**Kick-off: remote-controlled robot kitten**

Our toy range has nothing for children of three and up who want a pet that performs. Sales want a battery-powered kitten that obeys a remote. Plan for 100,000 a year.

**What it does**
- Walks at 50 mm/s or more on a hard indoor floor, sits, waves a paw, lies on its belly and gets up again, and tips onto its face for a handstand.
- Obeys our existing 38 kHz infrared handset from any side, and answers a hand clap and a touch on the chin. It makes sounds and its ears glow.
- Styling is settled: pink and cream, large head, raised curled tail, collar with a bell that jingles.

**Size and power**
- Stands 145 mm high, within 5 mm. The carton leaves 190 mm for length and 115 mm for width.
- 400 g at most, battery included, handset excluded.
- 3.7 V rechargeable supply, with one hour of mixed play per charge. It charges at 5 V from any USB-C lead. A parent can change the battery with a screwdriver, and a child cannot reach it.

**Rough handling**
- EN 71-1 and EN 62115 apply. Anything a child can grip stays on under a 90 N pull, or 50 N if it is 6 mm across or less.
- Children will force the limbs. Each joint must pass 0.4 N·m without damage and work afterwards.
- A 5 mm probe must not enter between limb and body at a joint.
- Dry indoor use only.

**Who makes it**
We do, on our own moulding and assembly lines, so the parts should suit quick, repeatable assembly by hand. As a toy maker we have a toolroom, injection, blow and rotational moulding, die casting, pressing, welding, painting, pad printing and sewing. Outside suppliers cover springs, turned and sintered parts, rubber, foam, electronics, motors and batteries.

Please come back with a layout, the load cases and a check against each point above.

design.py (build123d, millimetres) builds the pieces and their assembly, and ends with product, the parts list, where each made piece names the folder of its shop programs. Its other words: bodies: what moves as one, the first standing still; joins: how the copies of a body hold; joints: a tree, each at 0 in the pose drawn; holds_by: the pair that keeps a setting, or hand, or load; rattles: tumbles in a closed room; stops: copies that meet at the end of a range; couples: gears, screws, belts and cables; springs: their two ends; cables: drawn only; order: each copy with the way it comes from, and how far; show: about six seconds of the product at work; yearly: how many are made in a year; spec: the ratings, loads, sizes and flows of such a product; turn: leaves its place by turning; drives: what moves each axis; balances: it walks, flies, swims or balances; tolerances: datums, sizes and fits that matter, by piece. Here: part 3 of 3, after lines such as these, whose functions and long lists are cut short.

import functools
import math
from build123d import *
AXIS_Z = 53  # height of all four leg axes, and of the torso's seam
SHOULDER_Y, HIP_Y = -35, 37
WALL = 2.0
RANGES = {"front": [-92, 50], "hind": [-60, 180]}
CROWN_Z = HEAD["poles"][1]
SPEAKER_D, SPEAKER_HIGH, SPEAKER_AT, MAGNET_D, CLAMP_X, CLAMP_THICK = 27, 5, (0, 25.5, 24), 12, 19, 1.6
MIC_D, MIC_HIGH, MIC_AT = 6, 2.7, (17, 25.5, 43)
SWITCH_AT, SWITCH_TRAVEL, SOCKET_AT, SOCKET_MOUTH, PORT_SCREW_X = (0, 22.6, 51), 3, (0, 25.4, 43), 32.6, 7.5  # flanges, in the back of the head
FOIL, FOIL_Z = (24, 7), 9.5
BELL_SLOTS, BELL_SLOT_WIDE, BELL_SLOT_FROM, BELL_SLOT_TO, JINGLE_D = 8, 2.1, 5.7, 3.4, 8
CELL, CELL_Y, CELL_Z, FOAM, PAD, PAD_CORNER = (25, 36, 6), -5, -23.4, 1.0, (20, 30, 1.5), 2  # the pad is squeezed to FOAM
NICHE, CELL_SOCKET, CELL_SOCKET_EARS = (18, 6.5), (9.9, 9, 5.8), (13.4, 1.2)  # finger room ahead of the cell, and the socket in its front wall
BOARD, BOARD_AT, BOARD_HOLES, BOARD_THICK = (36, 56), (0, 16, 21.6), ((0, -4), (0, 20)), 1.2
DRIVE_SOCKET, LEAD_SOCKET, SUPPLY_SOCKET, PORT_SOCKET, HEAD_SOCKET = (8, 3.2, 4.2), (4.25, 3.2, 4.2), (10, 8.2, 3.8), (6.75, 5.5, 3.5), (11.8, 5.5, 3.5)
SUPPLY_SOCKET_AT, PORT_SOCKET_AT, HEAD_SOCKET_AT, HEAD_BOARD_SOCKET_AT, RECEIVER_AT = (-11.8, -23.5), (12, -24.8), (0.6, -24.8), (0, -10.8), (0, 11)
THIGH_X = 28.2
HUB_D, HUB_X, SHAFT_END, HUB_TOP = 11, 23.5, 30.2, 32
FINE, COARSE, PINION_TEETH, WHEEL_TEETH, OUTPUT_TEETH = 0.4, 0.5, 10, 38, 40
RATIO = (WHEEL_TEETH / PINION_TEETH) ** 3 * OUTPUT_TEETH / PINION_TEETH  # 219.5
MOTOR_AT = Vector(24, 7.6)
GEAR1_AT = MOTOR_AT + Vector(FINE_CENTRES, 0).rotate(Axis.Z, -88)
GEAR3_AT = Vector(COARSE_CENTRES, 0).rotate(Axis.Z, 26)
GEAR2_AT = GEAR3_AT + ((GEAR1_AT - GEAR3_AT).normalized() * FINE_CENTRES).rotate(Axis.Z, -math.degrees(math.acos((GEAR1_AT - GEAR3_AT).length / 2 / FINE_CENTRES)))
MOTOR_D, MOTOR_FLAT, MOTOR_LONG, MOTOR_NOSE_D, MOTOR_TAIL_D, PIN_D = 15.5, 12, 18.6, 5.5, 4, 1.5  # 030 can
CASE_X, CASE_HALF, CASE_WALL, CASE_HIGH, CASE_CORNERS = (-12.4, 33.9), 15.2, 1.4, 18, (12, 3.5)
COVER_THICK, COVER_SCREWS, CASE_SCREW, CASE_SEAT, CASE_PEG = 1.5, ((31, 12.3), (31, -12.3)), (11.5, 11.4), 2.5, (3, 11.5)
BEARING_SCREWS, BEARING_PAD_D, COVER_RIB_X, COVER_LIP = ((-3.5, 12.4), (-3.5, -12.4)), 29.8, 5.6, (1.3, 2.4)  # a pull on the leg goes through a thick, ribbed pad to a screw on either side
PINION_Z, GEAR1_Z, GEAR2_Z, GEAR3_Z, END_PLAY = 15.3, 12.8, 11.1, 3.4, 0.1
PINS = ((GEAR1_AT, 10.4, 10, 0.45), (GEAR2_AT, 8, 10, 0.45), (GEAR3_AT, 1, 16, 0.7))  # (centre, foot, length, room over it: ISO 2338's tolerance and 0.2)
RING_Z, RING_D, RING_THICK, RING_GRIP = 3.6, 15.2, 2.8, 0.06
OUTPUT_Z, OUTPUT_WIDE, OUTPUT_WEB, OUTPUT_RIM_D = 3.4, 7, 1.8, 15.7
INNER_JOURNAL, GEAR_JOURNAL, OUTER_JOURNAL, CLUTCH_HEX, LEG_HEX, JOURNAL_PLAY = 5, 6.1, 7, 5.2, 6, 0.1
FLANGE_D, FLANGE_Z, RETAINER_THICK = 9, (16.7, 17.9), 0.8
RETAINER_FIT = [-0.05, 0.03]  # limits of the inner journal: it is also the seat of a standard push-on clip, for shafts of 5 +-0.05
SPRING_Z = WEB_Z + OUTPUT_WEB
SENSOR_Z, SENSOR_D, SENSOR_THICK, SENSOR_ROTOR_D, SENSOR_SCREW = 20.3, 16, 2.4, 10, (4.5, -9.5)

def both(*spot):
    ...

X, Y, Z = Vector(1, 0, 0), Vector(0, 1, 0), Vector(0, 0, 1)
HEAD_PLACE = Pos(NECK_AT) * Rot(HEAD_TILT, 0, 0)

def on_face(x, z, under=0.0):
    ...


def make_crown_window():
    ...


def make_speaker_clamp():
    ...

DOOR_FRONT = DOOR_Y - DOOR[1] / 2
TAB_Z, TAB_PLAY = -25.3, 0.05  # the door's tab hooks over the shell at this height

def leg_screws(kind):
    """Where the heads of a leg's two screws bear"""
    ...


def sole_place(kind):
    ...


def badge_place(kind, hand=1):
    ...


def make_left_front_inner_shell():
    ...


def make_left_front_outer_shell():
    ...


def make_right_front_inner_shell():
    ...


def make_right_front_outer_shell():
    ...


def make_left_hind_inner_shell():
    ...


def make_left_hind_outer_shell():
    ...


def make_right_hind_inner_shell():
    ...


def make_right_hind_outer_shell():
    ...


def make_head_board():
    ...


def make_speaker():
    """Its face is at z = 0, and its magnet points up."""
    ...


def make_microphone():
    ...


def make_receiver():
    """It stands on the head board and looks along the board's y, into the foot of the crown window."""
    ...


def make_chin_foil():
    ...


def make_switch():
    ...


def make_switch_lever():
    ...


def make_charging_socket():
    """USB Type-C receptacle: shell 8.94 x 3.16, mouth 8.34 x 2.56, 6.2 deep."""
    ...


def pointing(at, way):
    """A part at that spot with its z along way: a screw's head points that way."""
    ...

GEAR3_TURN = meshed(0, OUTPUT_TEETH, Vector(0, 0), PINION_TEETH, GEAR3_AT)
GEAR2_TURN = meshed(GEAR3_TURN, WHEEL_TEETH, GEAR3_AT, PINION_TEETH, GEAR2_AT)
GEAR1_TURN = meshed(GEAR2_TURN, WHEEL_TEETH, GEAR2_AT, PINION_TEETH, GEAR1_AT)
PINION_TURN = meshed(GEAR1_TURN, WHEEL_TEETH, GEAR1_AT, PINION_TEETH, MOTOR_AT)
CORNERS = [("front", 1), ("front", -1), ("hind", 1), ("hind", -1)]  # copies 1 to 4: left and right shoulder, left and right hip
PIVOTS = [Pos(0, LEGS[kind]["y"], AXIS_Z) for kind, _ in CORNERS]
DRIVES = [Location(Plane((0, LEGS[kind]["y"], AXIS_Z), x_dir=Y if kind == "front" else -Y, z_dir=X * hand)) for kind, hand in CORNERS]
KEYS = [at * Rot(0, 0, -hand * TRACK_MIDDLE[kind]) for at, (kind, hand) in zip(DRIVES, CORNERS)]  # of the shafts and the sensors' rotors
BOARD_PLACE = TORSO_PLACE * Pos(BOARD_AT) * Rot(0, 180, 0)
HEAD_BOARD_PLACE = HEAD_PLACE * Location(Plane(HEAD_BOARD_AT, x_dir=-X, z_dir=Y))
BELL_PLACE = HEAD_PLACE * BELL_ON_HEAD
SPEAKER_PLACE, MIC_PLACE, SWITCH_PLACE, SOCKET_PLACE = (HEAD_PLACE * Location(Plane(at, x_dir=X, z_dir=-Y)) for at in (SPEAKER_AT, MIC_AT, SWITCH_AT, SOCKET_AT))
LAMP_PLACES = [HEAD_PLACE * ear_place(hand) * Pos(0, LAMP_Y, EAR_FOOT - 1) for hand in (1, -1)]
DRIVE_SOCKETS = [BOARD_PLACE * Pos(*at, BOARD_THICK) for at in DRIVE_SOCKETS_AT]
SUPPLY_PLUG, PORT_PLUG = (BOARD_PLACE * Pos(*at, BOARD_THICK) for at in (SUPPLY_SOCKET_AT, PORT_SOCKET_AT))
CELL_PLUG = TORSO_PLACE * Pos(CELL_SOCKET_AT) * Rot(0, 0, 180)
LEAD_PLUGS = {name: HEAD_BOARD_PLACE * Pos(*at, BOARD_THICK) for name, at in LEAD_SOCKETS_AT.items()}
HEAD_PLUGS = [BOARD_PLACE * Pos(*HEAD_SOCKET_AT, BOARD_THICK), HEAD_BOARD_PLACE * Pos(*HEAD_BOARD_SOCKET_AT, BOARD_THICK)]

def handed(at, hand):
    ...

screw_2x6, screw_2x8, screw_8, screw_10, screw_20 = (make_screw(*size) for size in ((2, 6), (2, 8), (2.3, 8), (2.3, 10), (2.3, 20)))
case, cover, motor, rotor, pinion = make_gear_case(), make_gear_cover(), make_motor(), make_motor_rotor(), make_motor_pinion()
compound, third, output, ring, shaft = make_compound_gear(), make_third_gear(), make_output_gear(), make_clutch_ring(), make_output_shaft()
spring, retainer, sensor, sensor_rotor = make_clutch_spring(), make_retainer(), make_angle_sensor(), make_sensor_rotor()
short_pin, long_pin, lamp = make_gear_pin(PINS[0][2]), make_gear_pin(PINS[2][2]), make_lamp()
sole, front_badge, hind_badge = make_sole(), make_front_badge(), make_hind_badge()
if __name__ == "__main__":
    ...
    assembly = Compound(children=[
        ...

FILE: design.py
        *[at * lamp for at in LAMP_PLACES],  # Ear lamp
        HEAD_PLACE * Pos(0, 0, CROWN_Z) * make_crown_window(),  # Crown window-1
        HEAD_PLACE * make_chin_foil(),  # Chin foil-1
        HEAD_BOARD_PLACE * make_head_board(),  # Head board-1
        HEAD_BOARD_PLACE * Pos(*RECEIVER_AT, BOARD_THICK) * make_receiver(),  # Infrared receiver-1
        SWITCH_PLACE * make_switch(),  # Switch-1
        SWITCH_PLACE * Pos(SWITCH_TRAVEL / 2, 0, 0) * make_switch_lever(),  # Switch lever-1
        SOCKET_PLACE * make_charging_socket(),  # Charging socket-1
        MIC_PLACE * make_microphone(),  # Microphone-1
        SPEAKER_PLACE * make_speaker(),  # Speaker-1
        SPEAKER_PLACE * Pos(0, 0, SPEAKER_HIGH) * Rot(180, 0, 0) * make_speaker_clamp(),  # Speaker clamp-1
        *[at * case for at in DRIVES],  # Gear case
        *[at * cover for at in DRIVES],  # Gear cover
        *[at * Pos(MOTOR_AT) * motor for at in DRIVES],  # Motor
        *[at * Pos(MOTOR_AT) * Rot(0, 0, PINION_TURN) * rotor for at in DRIVES],  # Motor rotor
        *[at * Pos(MOTOR_AT + Z * PINION_Z) * Rot(0, 0, PINION_TURN) * pinion for at in DRIVES],  # Motor pinion
        *[at * Pos(GEAR1_AT + Z * GEAR1_Z) * Rot(0, 0, GEAR1_TURN) * compound for at in DRIVES],  # Compound gear
        *[at * Pos(GEAR2_AT + Z * GEAR2_Z) * Rot(0, 0, GEAR2_TURN) * compound for at in DRIVES],  # Compound gear
        *[at * Pos(GEAR3_AT + Z * GEAR3_Z) * Rot(0, 0, GEAR3_TURN) * third for at in DRIVES],  # Third gear
        *[at * Pos(spot + Z * foot) * short_pin for spot, foot, _, _ in PINS[:2] for at in DRIVES],  # Short gear pin
        *[at * Pos(GEAR3_AT + Z * PINS[2][1]) * long_pin for at in DRIVES],  # Long gear pin
        *[at * Pos(0, 0, OUTPUT_Z) * output for at in DRIVES],  # Output gear
        *[at * Pos(0, 0, RING_Z) * ring for at in DRIVES],  # Clutch ring
        *[at * Pos(0, 0, SPRING_Z) * spring for at in DRIVES],  # Clutch spring
        *[at * Pos(0, 0, RING_Z - RETAINER_THICK) * retainer for at in DRIVES],  # Retainer
        *[at * shaft for at in KEYS],  # Output shaft
        *[at * Pos(0, 0, SENSOR_Z) * sensor for at in DRIVES],  # Angle sensor
        *[at * Pos(0, 0, SENSOR_Z) * sensor_rotor for at in KEYS],  # Sensor rotor
        *[at * Pos(CASE_SCREW[0], -CASE_SCREW[1], CASE_SEAT) * screw_2x8 for at in DRIVES],  # Case screw
        *[at * Pos(*spot, SENSOR_Z) * screw_2x8 for at in DRIVES for spot in BEARING_SCREWS],  # Case screw
        *[at * Pos(*spot, CASE_HIGH + COVER_THICK) * screw_2x6 for at in DRIVES for spot in COVER_SCREWS],  # Small screw
        *[at * Pos(*SENSOR_SCREW, SENSOR_Z + 0.8) * screw_2x6 for at in DRIVES],  # Small screw
        *[BOARD_PLACE * Pos(*spot, BOARD_THICK) * screw_2x6 for spot in BOARD_HOLES],  # Small screw
        *[SPEAKER_PLACE * Pos(*spot, SPEAKER_HIGH + CLAMP_THICK) * screw_2x6 for spot in both(CLAMP_X, 0)],  # Small screw
        *[at * Pos(x, 0, flange) * screw_2x6 for at, flange in ((SWITCH_PLACE, 0.5), (SOCKET_PLACE, 0.8)) for x in (PORT_SCREW_X, -PORT_SCREW_X)],  # Small screw
        PIVOTS[0] * make_left_front_inner_shell(),  # Left front inner shell-1
        PIVOTS[0] * make_left_front_outer_shell(),  # Left front outer shell-1
        PIVOTS[1] * make_right_front_inner_shell(),  # Right front inner shell-1
        PIVOTS[1] * make_right_front_outer_shell(),  # Right front outer shell-1
        PIVOTS[2] * make_left_hind_inner_shell(),  # Left hind inner shell-1
        PIVOTS[2] * make_left_hind_outer_shell(),  # Left hind outer shell-1
        PIVOTS[3] * make_right_hind_inner_shell(),  # Right hind inner shell-1
        PIVOTS[3] * make_right_hind_outer_shell(),  # Right hind outer shell-1
        *[at * Pos(handed(sole_place(kind).position, hand)) * sole for at, (kind, hand) in zip(PIVOTS, CORNERS)],  # Sole
        *[PIVOTS[0] * badge_place("front", hand) * front_badge for hand in (1, -1)],  # Front badge
        *[PIVOTS[2] * badge_place("hind", hand) * hind_badge for hand in (1, -1)],  # Hind badge
        *[at * pointing(handed(spot, hand), -X * hand) * screw_8 for at, (kind, hand) in zip(PIVOTS, CORNERS) for spot in leg_screws(kind)],  # Leg screw
        *[at * pointing(X * hand * (HUB_TOP - 0.3), X * hand) * screw_8 for at, (_, hand) in zip(PIVOTS, CORNERS)],  # Leg screw
    ])


# ---------------------------------------------------------------- product
CREAM, PINK, EAR_PINK, RED, ORANGE, WHITE = (colour + " plastic" for colour in ("#f8dec2", "#ee96b6", "#f6a2c2", "#a8142a", "#f47c1c", "#f2f0e8"))
JOINTS = ["left shoulder", "right shoulder", "left hip", "right hip"]
LEG_NAMES = ["Left front", "Right front", "Left hind", "Right hind"]
BADGES = ["Front badge-1", "Front badge-2", "Hind badge-1", "Hind badge-2"]
MOTOR_RPM, MOTOR_STALL, STALL_AMPS, EFFICIENCY = 12000, 0.0025, 0.9, 0.9 ** 4  # four meshes
SENSE_VOLTS, SENSE_OHMS = 0.2, 0.3  # each bridge chops at 0.67 A
PEAK = MOTOR_STALL * SENSE_VOLTS / SENSE_OHMS / STALL_AMPS * RATIO * EFFICIENCY
PULL, SLIP = 90, 0.4  # N of a child's pull on bell, ear, tail, leg or badge; N m that a clutch passes at most
UP, DOWN = [0, 0, 1], [0, 0, -1]


def spot(place, *at):
    return [round(v, 2) for v in (place * Pos(*at)).position]


def heading(place, *way):
    return [round(v, 4) for v in (place * Pos(*way)).position - place.position]


def made(name, finish, material="ABS", **more):
    return {name: {"folder": name.lower().replace(" ", "_"), "material": material, "finish": finish, **more}}


def bought(name, finish, grams, material, *pieces):
    return {piece: {"bought": name, "finish": finish, "material": material, "grams": grams} for piece in pieces}


def put(way, travel, *copies):
    return {"put": list(copies), "from": list(way), "travel": travel}


def numbered(name, *numbers):
    return [f"{name}-{n}" for n in numbers]


def train(k):
    """The wheels of drive k from the leg back to the motor: (body, copy, centre, ratio to the one before)."""
    joint, stage = JOINTS[k - 1], -WHEEL_TEETH / PINION_TEETH
    return [(joint, f"Output gear-{k}", Vector(0, 0), 1), (f"{joint} gear 3", f"Third gear-{k}", GEAR3_AT, -OUTPUT_TEETH / PINION_TEETH),
            (f"{joint} gear 2", f"Compound gear-{k + 4}", GEAR2_AT, stage), (f"{joint} gear 1", f"Compound gear-{k}", GEAR1_AT, stage), (f"{joint} rotor", f"Motor pinion-{k}", MOTOR_AT, stage)]


def gearbox_steps(a, b):
    """Two cases close over two motors; then each side takes its gears, cover and sensor."""
    out = {k: list(X * CORNERS[k - 1][1]) for k in (a, b)}
    steps = [{"put": [f"Gear case-{a}"]}, put(out[b], 40, f"@motor {a}"), put(out[b], 40, f"@motor {b}"), put(out[b], 40, f"Gear case-{b}")]
    for k in (a, b):
        steps += [put(out[k], 35, copy) for copy in (f"Case screw-{k}", f"Long gear pin-{k}", f"Short gear pin-{k}", f"Short gear pin-{k + 4}", f"@clutch {k}",
                                                     f"Third gear-{k}", f"Compound gear-{k + 4}", f"Compound gear-{k}", f"Gear cover-{k}")]
        steps += [put(out[k], 15, *numbered("Case screw", 2 * k + 3, 2 * k + 4), *numbered("Small screw", 2 * k - 1, 2 * k)),
                  put(out[k], 20, f"Angle sensor-{k}", f"Sensor rotor-{k}"), put(out[k], 15, f"Small screw-{8 + k}")]
    return steps


def drive_groups(k):
    name, out, back = LEG_NAMES[k - 1], X * CORNERS[k - 1][1], -X * CORNERS[k - 1][1]
    return [{"group": f"motor {k}", "steps": [{"put": [f"Motor-{k}", f"Motor rotor-{k}"]}, put(out, 8, f"Motor pinion-{k}")]},
            {"group": f"clutch {k}", "steps": [{"put": [f"Output shaft-{k}"]}, *(put(back, 22, f"{piece}-{k}") for piece in ("Clutch spring", "Output gear", "Clutch ring", "Retainer"))]},
            {"group": f"leg {k}", "steps": [{"put": [f"{name} inner shell-1"]}, put(out, 20, f"Sole-{k}"), put(out, 25, f"{name} outer shell-1"), put(back, 25, *numbered("Leg screw", 2 * k - 1, 2 * k))]}]


def cores(d, colours, *through):
    """Cores side by side through (point, direction, step from core to core)."""
    return [{"d": d, "finish": colour + " plastic", "through": [["torso", [round(v, 2) for v in Vector(at) + Vector(step) * (k - (len(colours) - 1) / 2)], list(way)] for at, way, step in through]}
            for k, colour in enumerate(colours)]


def via(place, at, way, step):
    return spot(place, *at), heading(place, *way), heading(place, *step)

def drive_cables(k):
    """Motor and sensor leads rise to their plug through the gap between the gearboxes."""
    at, hand, plug, top = DRIVES[k], CORNERS[k][1], DRIVE_SOCKETS[k], DRIVE_SOCKET[2] + 0.8
    along, gap = heading(at, 1, 0, 0)[1], (SHOULDER_Y + HIP_Y) / 2
    motor_end, sensor_end = via(plug, (-1.9, 0, top), -Z, X * 1.25), via(plug, (1.25, 0, top), -Z, X * 1.25)
    tags, lane, level = spot(at, MOTOR_AT.X + MOTOR_D / 2 + 2.8, MOTOR_AT.Y, -7.8), gap - along * 0.9, AXIS_Z + along * 1.6
    lean = math.copysign(1, motor_end[0][0] - tags[0])
    return [*cores(0.9, ("red", "black"), (tags, (lean, 0, 0.6), Z * 2.8 * lean), ((tags[0] + lean * 3.2, gap, tags[2] + 4), (lean * 0.3, 0, 1), X * -1.1), motor_end),
            *cores(0.7, ("orange", "yellow", "brown"), (spot(at, SENSOR_D / 2 + 2.5, 0, SENSOR_Z + 1), Y * along, Z * -2 * hand), ((hand * (SENSOR_Z + 2.1), gap - 12 * along, level), Y * along, Z * -0.8 * hand),
                   ((hand * (SENSOR_Z + 1.4), gap - 5 * along, level), Y * along, Z * -0.8 * hand),
                   ((hand * (SENSOR_Z - 3), lane, level), X * -hand, Z * -0.8 * hand), ((sensor_end[0][0], lane, AXIS_Z + 11.5), Z, X * -0.9), sensor_end)]


def mouth(place, size, x, pitch, out=1):
    """Where cores leave a plug that lies on its board."""
    return via(place, (x, -size[1] / 2 - 1.5, size[2] / 2), Y * -out, X * pitch)


def through_neck(x, y, step):
    return [via(HEAD_PLACE, (x, y + 2.6, -6.2), (0, -1, 0.45), X * step), via(HEAD_PLACE, (x, y, -1.5), Z, X * step), via(HEAD_PLACE, (x, y, 7), Z, X * step)]


def pose(seconds, *legs):
    return {"move": dict(zip(JOINTS, legs)), "seconds": seconds}


def lead(name, x=0):
    return via(LEAD_PLUGS[name], (x, 0, LEAD_SOCKET[2] + 0.8), Z, X * -1.25)


HEAD_UP, HEAD_BACK, HEAD_FRONT = (heading(HEAD_PLACE, *way) for way in (Z, Y, -Y))
STRIDE = ((25, -20, -20, 25), (-25, 25, 5, 25), (-20, 25, 25, -20), (25, -25, 25, 5))

product = {
    "name": "Remote-controlled robot kitten",
    "yearly": 100000,
    "pieces": {
        **made("Lower torso shell", PINK), **made("Upper torso shell", PINK), **made("Battery door", PINK), **made("Tail", PINK, "silicone"), **made("Tail root", WHITE, "PA6-GF30"),
        **made("Face shell", CREAM), **made("Rear head shell", CREAM), **made("Nose", EAR_PINK, set=True),
        **made("Left ear", EAR_PINK), **made("Right ear", EAR_PINK),  # a translucent grade, which their lamps shine through
        **made("Left eye", "#23252c plastic"), **made("Right eye", "#23252c plastic"), **made("Crown window", "#141414 plastic", "PC"),
        **made("Neck", WHITE), **made("Speaker clamp", WHITE), **made("Collar", RED), **made("Bell front", ORANGE), **made("Bell back", ORANGE),
        **{piece: words for leg in LEG_NAMES for half in ("inner", "outer") for piece, words in made(f"{leg} {half} shell", CREAM).items()},
        **made("Sole", "#701420 plastic", "TPE"), **made("Front badge", PINK), **made("Hind badge", PINK),
        **made("Gear case", "#d8d8d2 plastic", "acetal (POM)"), **made("Gear cover", "#d8d8d2 plastic", "acetal (POM)"), **made("Motor pinion", WHITE, "acetal (POM)"), **made("Compound gear", WHITE, "acetal (POM)"),
        **made("Third gear", "#303030 plastic", "PA6-GF30"), **made("Output gear", WHITE, "acetal (POM)"), **made("Clutch ring", "#303030 plastic", "PA6"), **made("Output shaft", "#303030 plastic", "PA6"),
        **made("Clutch spring", "steel", "spring steel"), **made("Foam pad", "black foam", "foam"), **made("Main board", "green", "FR4"), **made("Head board", "green", "FR4"),
        "Shell screw": {"bought": "TAPPING 2.3x10"}, "Leg screw": {"bought": "TAPPING 2.3x8"}, "Case screw": {"bought": "TAPPING 2x8"}, "Small screw": {"bought": "TAPPING 2x6"},
        "Head screw": {"bought": "TAPPING 2.3x20"}, "Tail screw": {"bought": "TAPPING 3x8"}, "Bell screw": {"bought": "TAPPING 2.3x10"}, "Bell washer": {"bought": "ISO7089 M2.5"}, "Door screw": {"bought": "TAPPING 2x6"},
        **bought("screw-retaining washer for a 2 mm screw, 4.5 x 0.4", WHITE, 0.01, "PA6", "Door washer"),
        "Short gear pin": {"bought": "ISO2338 1.5x10"}, "Long gear pin": {"bought": "ISO2338 1.5x16"},
        "Ear lamp": {"bought": "LED 3"}, "Jingle": {"bought": f"BALL {JINGLE_D}", "rattles": True},
        **bought("030 brushed DC motor 3.7 V 1 W, 12000 rpm, with flatted shaft and 100 nF capacitor", "zinc steel", 11.7, "steel", "Motor"),
        **bought("030 brushed DC motor 3.7 V 1 W, 12000 rpm, with flatted shaft and 100 nF capacitor", "steel", 0.3, "steel", "Motor rotor"),
        **bought("push-on retaining clip for a 5 mm shaft", "blackened steel", 0.2, "spring steel", "Retainer"),
        **bought("hollow-shaft potentiometer 10k, 16 mm, endless", "black plastic", 1, "PA6", "Angle sensor"),
        **bought("hollow-shaft potentiometer 10k, 16 mm, endless", "white plastic", 0.2, "PA6", "Sensor rotor"),
        **bought("lithium polymer cell 602535, 3.7 V 550 mAh, 3 A peak, with protection and thermistor", "aluminium", 13, "aluminium", "Cell"),
        **bought("slide switch 3 A with mounting flange", "zinc steel", 1.3, "steel", "Switch"), **bought("slide switch 3 A with mounting flange", "black plastic", 0.1, "PA6", "Switch lever"),
        **bought("USB-C charging socket 5 V with mounting flange and CC resistors", "steel", 1.5, "steel", "Charging socket"),
        **bought("speaker 27 mm 8 ohm 0.5 W", "#1d4030 plastic", 6, "steel", "Speaker"), **bought("electret microphone 6 x 2.7", "aluminium", 0.3, "aluminium", "Microphone"),
        **bought("infrared receiver 38 kHz 3.3 V", "black plastic", 0.4, "epoxy", "Infrared receiver"), **bought("self-adhesive copper foil 24 x 9", "copper", 0.2, "copper", "Chin foil"),
        **bought("keyed connector 1.25 mm 5-way 1 A", WHITE, 0.1, "PA6", "Drive socket", "Drive plug"), **bought("keyed connector 1.25 mm 8-way 1 A", WHITE, 0.15, "PA6", "Head socket", "Head plug"),
        **bought("keyed connector 1.25 mm 4-way 1 A", WHITE, 0.1, "PA6", "Port socket", "Port plug"), **bought("keyed connector 1.25 mm 2-way 1 A", WHITE, 0.05, "PA6", "Lead socket", "Lead plug"),
        **bought("keyed connector EH 3-way 3 A", WHITE, 0.3, "PA6", "Supply socket", "Supply plug"), **bought("keyed wire-to-wire connector 2.5 mm 3-way 3 A with mounting ears", WHITE, 0.3, "PA6", "Cell socket", "Cell plug"),
    },
    "bodies": {
        "torso": ["Lower torso shell-1"],
        **{f"{leg.lower()} leg": [f"{leg} inner shell-1", f"{leg} outer shell-1", *numbered("Leg screw", 2 * k - 1, 2 * k, 8 + k), BADGES[k - 1],
                                  *(f"{piece}-{k}" for piece in ("Sole", "Output shaft", "Output gear", "Clutch ring", "Clutch spring", "Retainer", "Sensor rotor"))] for k, leg in enumerate(LEG_NAMES, 1)},
        **{body: [copy] for k in range(1, 5) for body, copy, _, _ in train(k)[1:-1]},
        **{f"{joint} rotor": [f"Motor rotor-{k}", f"Motor pinion-{k}"] for k, joint in enumerate(JOINTS, 1)},
        "switch lever": ["Switch lever-1"],
    },
    "joins": [
        ["Left eye-1", "Face shell-1", "glue"], ["Right eye-1", "Face shell-1", "glue"], ["Nose-1", "Face shell-1", "stake"],
        ["Chin foil-1", "Face shell-1", "glue"], ["Ear lamp-1", "Left ear-1", "glue"], ["Ear lamp-2", "Right ear-1", "glue"], ["Microphone-1", "Rear head shell-1", "glue"],
        ["Tail-1", "Tail root-1", "overmould"], ["Bell front-1", "Bell back-1", "weld"], ["Foam pad-1", "Lower torso shell-1", "glue"],
        *([copy, "Main board-1", "solder"] for copy in (*numbered("Drive socket", 1, 2, 3, 4), "Supply socket-1", "Port socket-1", "Head socket-1")),
        *([copy, "Head board-1", "solder"] for copy in ("Head socket-2", "Infrared receiver-1", *numbered("Lead socket", 1, 2, 3, 4, 5))),
        *(join for k, leg in enumerate(LEG_NAMES, 1) for join in (
            [BADGES[k - 1], f"{leg} outer shell-1", "glue"], [f"Motor pinion-{k}", f"Motor rotor-{k}", "press"], [f"Retainer-{k}", f"Output shaft-{k}", "clamp"],
            [f"Clutch ring-{k}", f"Output shaft-{k}", "press"], [f"{leg} inner shell-1", f"Output shaft-{k}", "press"],
            *([pin, f"Gear case-{k}", "press"] for pin in (f"Long gear pin-{k}", *numbered("Short gear pin", k, k + 4))))),
    ],
    "joints": [
        *({"name": joint, "type": "hinge", "on": "torso", "moves": f"{leg.lower()} leg", "at": spot(at, 0, 0, THIGH_X), "axis": [1, 0, 0], "range": RANGES[kind]}
          for joint, leg, at, (kind, _) in zip(JOINTS, LEG_NAMES, DRIVES, CORNERS)),
        *({"name": body, "type": "hinge", "on": "torso", "moves": body, "at": list((DRIVES[k - 1] * Pos(centre + Z * GEAR1_Z)).position), "axis": [1, 0, 0]} for k in range(1, 5) for body, _, centre, _ in train(k)[1:]),
        {"name": "power", "type": "slide", "on": "torso", "moves": "switch lever", "at": spot(SWITCH_PLACE, 0, 0, 0), "axis": [1, 0, 0], "range": [-SWITCH_TRAVEL, 0], "holds_by": ["Switch-1", "Switch lever-1"]},
    ],
    "stops": [{"joint": "power", "at": at, "between": ["Switch lever-1", "Switch-1"]} for at in (-SWITCH_TRAVEL, 0)],
    "couples": [{"follows": wheel[0], "drive": before[0], "ratio": wheel[3], "between": [wheel[1], before[1]]} for k in range(1, 5) for before, wheel in zip(train(k), train(k)[1:])],
    "drives": [{"joint": joint, "by": [f"Motor-{k}", f"Motor rotor-{k}"], "rated": 0.11, "peak": round(PEAK, 2), "speed": round(MOTOR_RPM * 6 / RATIO), "brake": False} for k, joint in enumerate(JOINTS, 1)],
    "springs": [{"copy": f"Clutch spring-{k}", "from": [f"{leg.lower()} leg", spot(at, 0, 0, SPRING_Z)], "to": [f"{leg.lower()} leg", spot(at, 0, 0, FLANGE_Z[0])]} for k, (leg, at) in enumerate(zip(LEG_NAMES, DRIVES), 1)],
    "balances": True,
    "tolerances": {"Output shaft": {"features": [{"at": [INNER_JOURNAL / 2, 0, RING_Z - RETAINER_THICK / 2], "size": RETAINER_FIT}]}},
    # Supply rails
    #   VBUS  5 V, 0.3 A: USB-C socket -> port cable (white to pin 4, its black return to pin 3) -> charger on the main board
    #   VBAT  3.7 V, 1.3 A at work and 2.9 A at most (4 x 0.67 A, and 0.2 A for the rest): protected cell (3 A) -> plug in its bay (3 A) -> supply lead of 0.34 mm2 -> main board (3 A)
    #   VSW   3.7 V, behind a 4 A transistor whose gate the slide switch works, and which so cuts every drive: two HR8833 twin bridges, the amplifier and the regulator
    #   3V3   3.3 V, 0.1 A: controller, sound memory, angle sensors and head board
    # Loads and inputs
    #   four motors: one half of an HR8833 (1.5 A) each, chopped at 0.67 A, by the red pair of each drive plug; no brakes, the bridges short them
    #     a resettable fuse in each motor's lead carries the 0.28 A of the rated torque, and opens on a blocked leg without the controller
    #   four angle sensors: the controller's analogue inputs, by the yellow triple of each drive plug
    #   slide switch: the transistor's gate, by the port cable; no motor current passes the neck
    #   speaker (amplifier), ear lamps, microphone and chin foil: by the eight-core neck cable, the head board and a plug each; the infrared receiver is soldered to that board
    # The leads take their shortest way here; they are cut 40 mm longer, to be plugged with the back lifted, the head open or the cell out
    "cables": [
        *(run for k in range(4) for run in drive_cables(k)),
        *cores(1.3, ("yellow", "black", "red"), ((0, CELL_Y - CELL[1] / 2, AXIS_Z + CELL_Z + 4.6), -Y, X * 2.5), mouth(CELL_PLUG, CELL_SOCKET, 0, -2.5, -1)),
        *cores(1.3, ("yellow", "black", "red"), via(CELL_PLUG, (0, CELL_SOCKET[1] / 2, CELL_SOCKET[2] / 2), Y, X * -2.5), ((7, -42.8, 36), (1, -0.1, 0.15), (0, 0.5, 1.4)), ((14.2, -46.5, 40.5), (0.3, -0.7, 0.8), (0.9, 0.9, 0.6)),
               ((15.5, -50.4, 49), (0, -0.2, 1), (1.4, 0.3, 0)), ((15.5, -49.6, 58), (-0.1, 0.5, 1), X * 1.4), ((13.5, -36, 69.3), (-0.1, 1, 0.2), X * 1.4), mouth(SUPPLY_PLUG, SUPPLY_SOCKET, 0, 2.5, -1)),
        *cores(0.8, ("orange", "black"), mouth(PORT_PLUG, PORT_SOCKET, -1.25, -1.25), ((-7, -24, 70.3), (0.4, -1, 0), X * 1.2), *through_neck(-1, -3.4, 1.2), via(HEAD_PLACE, (-1.5, 6, 36), (0, 0.4, 1), X * 1.4),
               via(SWITCH_PLACE, (1.5, 0, 5.6), -Z, X * 3)),
        *cores(0.8, ("white", "black"), mouth(PORT_PLUG, PORT_SOCKET, 1.25, -1.25), ((-9.5, -26, 70.3), (0.5, -1, 0), X * 1.2), *through_neck(-1.6, -2, 1.1), via(HEAD_PLACE, (-2, 9, 32), (0, 0.5, 1), X * 1.4),
               via(SOCKET_PLACE, (0, 0, 1.8), -Z, X * 4)),
        *(run for x, y, colours in ((-2.5, 0.6, ("yellow", "yellow", "black", "red")), (2.5, 1.8, ("white", "blue", "green", "grey"))) for run in cores(
            0.8, colours, mouth(HEAD_PLUGS[0], HEAD_SOCKET, x, 1.25), ((-HEAD_SOCKET_AT[0] - x * 0.7, -26, 70.3), -Y, X * -0.9), *through_neck(-x * 0.5, y, -0.9), mouth(HEAD_PLUGS[1], HEAD_SOCKET, x, 1.25, -1))),
        *(run for name, at, hand in zip(("left lamp", "right lamp"), LAMP_PLACES, (1, -1)) for run in cores(
            0.7, ("red", "black"), lead(name), via(HEAD_PLACE, (hand * 12.5, 6, 53), (0, 0, -1), X * 0.9), via(HEAD_PLACE, (hand * 18.5, 2.5, 45), (hand, -0.3, -0.3), (0.4, 0, hand * 0.8)), via(at, (0, 0, -4), Z, X * 2.5))),
        *cores(0.8, ("yellow", "yellow"), lead("speaker"), via(SPEAKER_PLACE, (-6, 8, 2.6), -Z, X * 2)),
        *cores(0.7, ("green", "black"), lead("microphone"), via(MIC_PLACE, (0, 0, MIC_HIGH + 0.4), -Z, X * 2.4)),
        *cores(0.7, ("green",), lead("foil", 1.25 / 2), via(HEAD_PLACE, (17.5, 4, 39), (0.3, -0.3, -1), X), via(HEAD_PLACE, (17, -6, 30), (-0.1, -0.8, -0.6), X), via(HEAD_PLACE, (12, -20, 20), (-0.3, -0.9, -0.3), X), via(HEAD_PLACE, on_face(0, FOIL_Z, WALL + 0.9), -Y, X)),
    ],
    "order": [
        *(group for k in range(1, 5) for group in drive_groups(k)),
        {"group": "front gearbox", "steps": gearbox_steps(1, 2)},
        {"group": "hind gearbox", "steps": gearbox_steps(3, 4)},
        {"group": "head board", "steps": [{"put": ["Head board-1"]}, put(HEAD_BACK, 10, "Infrared receiver-1"), put(HEAD_BACK, 10, "Head socket-2", *numbered("Lead socket", 1, 2, 3, 4, 5)), put(heading(HEAD_PLACE, 0, 0, -1), 10, "Head plug-2")]},
        *({"group": f"{hand.lower()} ear", "steps": [{"put": [f"{hand} ear-1"]}, put(heading(at, 0, 0, -1), 20, f"Ear lamp-{k}")]} for k, (hand, at) in enumerate(zip(("Left", "Right"), LAMP_PLACES), 1)),
        {"group": "back of head", "steps": [{"put": ["Rear head shell-1"]}, *(put(HEAD_FRONT, 40, copy) for copy in ("Microphone-1", "Speaker-1", "Speaker clamp-1", "Charging socket-1")),
                                            put(HEAD_FRONT, 40, "Switch-1", "Switch lever-1"), put(HEAD_FRONT, 40, *numbered("Small screw", 15, 16)), put(HEAD_FRONT, 40, *numbered("Small screw", 17, 18, 19, 20))]},
        {"group": "head", "steps": [
            {"put": ["Face shell-1"]}, put(HEAD_FRONT, 20, "Left eye-1", "Right eye-1", "Nose-1"), put(HEAD_BACK, 55, "Chin foil-1"), put(HEAD_BACK, 20, "@head board"), put(HEAD_BACK, 20, *numbered("Head screw", 5, 6)),
            *(put(HEAD_BACK, 25, copy) for copy in ("@left ear", "@right ear", "Crown window-1", "Neck-1")), put(HEAD_BACK, 15, *numbered("Lead plug", 1, 2, 3, 4, 5)),
            put(HEAD_BACK, 40, "@back of head"), put(HEAD_BACK, 60, *numbered("Head screw", 1, 2, 3, 4))]},
        {"group": "bell", "steps": [{"put": ["Bell back-1"]}, put(heading(BELL_PLACE, 0, 0, -1), 15, "Jingle-1"), put(heading(BELL_PLACE, 0, 0, -1), 15, "Bell front-1")]},
        {"group": "collar", "steps": [{"put": ["Collar-1"]}, put(heading(BELL_PLACE, 0, 0, -1), 15, "@bell"),
                                      {"put": ["Bell washer-1"], "path": [heading(BELL_PLACE, 0, 0, 3), heading(HEAD_PLACE, 0, 0, 20)]}, put(heading(BELL_PLACE, 0, 0, 1), 70, "Bell screw-1")]},
        {"group": "tail", "steps": [{"put": ["Tail root-1"]}, put(UP, 20, "Tail-1")]},  # joined in the tail's mould
        {"group": "main board", "steps": [{"put": ["Main board-1"]}, put(DOWN, 10, *numbered("Drive socket", 1, 2, 3, 4), "Supply socket-1", "Port socket-1", "Head socket-1")]},
        {"group": "back", "steps": [
            {"put": ["Upper torso shell-1"]}, put(UP, 20, "@tail"), put(DOWN, 40, "Tail screw-1"), put(heading(HEAD_PLACE, 0, 0.05, 1), 30, "@collar"), put(HEAD_UP, 30, "@head"),
            put(heading(HEAD_PLACE, 0, 0, -1), 35, *numbered("Shell screw", 5, 6)), put(DOWN, 30, "@main board"), put(DOWN, 30, *numbered("Small screw", 13, 14)),
            # each plug comes on its lead, down the neck or up from the gearboxes and the cell's socket, just before the back is closed
            *({"put": [f"{kind} plug-1"], "path": [[0, -size[1], 0], [0, 0, -25]]} for kind, size in (("Head", HEAD_SOCKET), ("Port", PORT_SOCKET), ("Supply", SUPPLY_SOCKET))), put(DOWN, 20, *numbered("Drive plug", 1, 2, 3, 4))]},
        {"put": ["Lower torso shell-1"]},
        put(UP, 30, "Cell socket-1"), put(UP, 30, "@front gearbox"), put(UP, 30, "@hind gearbox"), put(UP, 30, "@back"), put(DOWN, 40, *numbered("Shell screw", 1, 2, 3, 4)),
        put(DOWN, 20, "Foam pad-1"), {"put": ["Cell plug-1"], "path": [[0, CELL_SOCKET[1] - 1.2, 0], [0, 0, -1.5], [0, 4, 0], [0, 0, -20]]}, put(DOWN, 20, "Cell-1"),
        put(DOWN, 15, "Door washer-1"),  # the door's screw threads through it, and stays in the door from then on
        {**put((0, 0.87, -0.5), 25, "Battery door-1"), "turn": {"at": [0, DOOR_FRONT - 0.2, AXIS_Z + TAB_Z - 1.7], "axis": [1, 0, 0], "angle": -24}}, put(DOWN, 15, "Door screw-1"),
        *(put(X * hand, 25, copy) for k, (_, hand) in enumerate(CORNERS, 1) for copy in (f"@leg {k}", f"Leg screw-{8 + k}", BADGES[k - 1])),
    ],
    "show": [
        {"light": True, "seconds": 0.2},
        *(pose(0.25, *legs) for legs in STRIDE * 2), pose(0.3, 0, 0, 0, 0),
        pose(0.4, 20, 20, -45, -45), pose(0.5, -80, 20, -45, -45), pose(0.5, 20, 20, -45, -45),
        pose(0.3, 0, 0, -12, -12), pose(0.5, 50, 50, -12, -12), pose(0.5, 50, 50, -20, -20), pose(0.7, -10, -10, 60, 60),
        pose(0.8, -90, -90, 0, 0), pose(0.6, -90, -90, 90, 90), pose(0.8, 0, 0, 0, 0),
    ],
    "spec": {"grams": 400, "size": [None, None, 145], "volts": 3.7, "run_hours": 1, "loads": [
        *({"on": copy, "newtons": PULL, "way": way} for copy, way in (("Bell back-1", heading(BELL_PLACE, 0, 0, -1)), ("Left ear-1", heading(LAMP_PLACES[0], 0, 0, 1)), ("Tail-1", UP),
                                                                      ("Bell back-1", list(X)), ("Left front inner shell-1", list(X)), ("Front badge-1", list(X)))),
        *({"joint": joint, "newton_metres": SLIP} for joint in JOINTS)]},
}
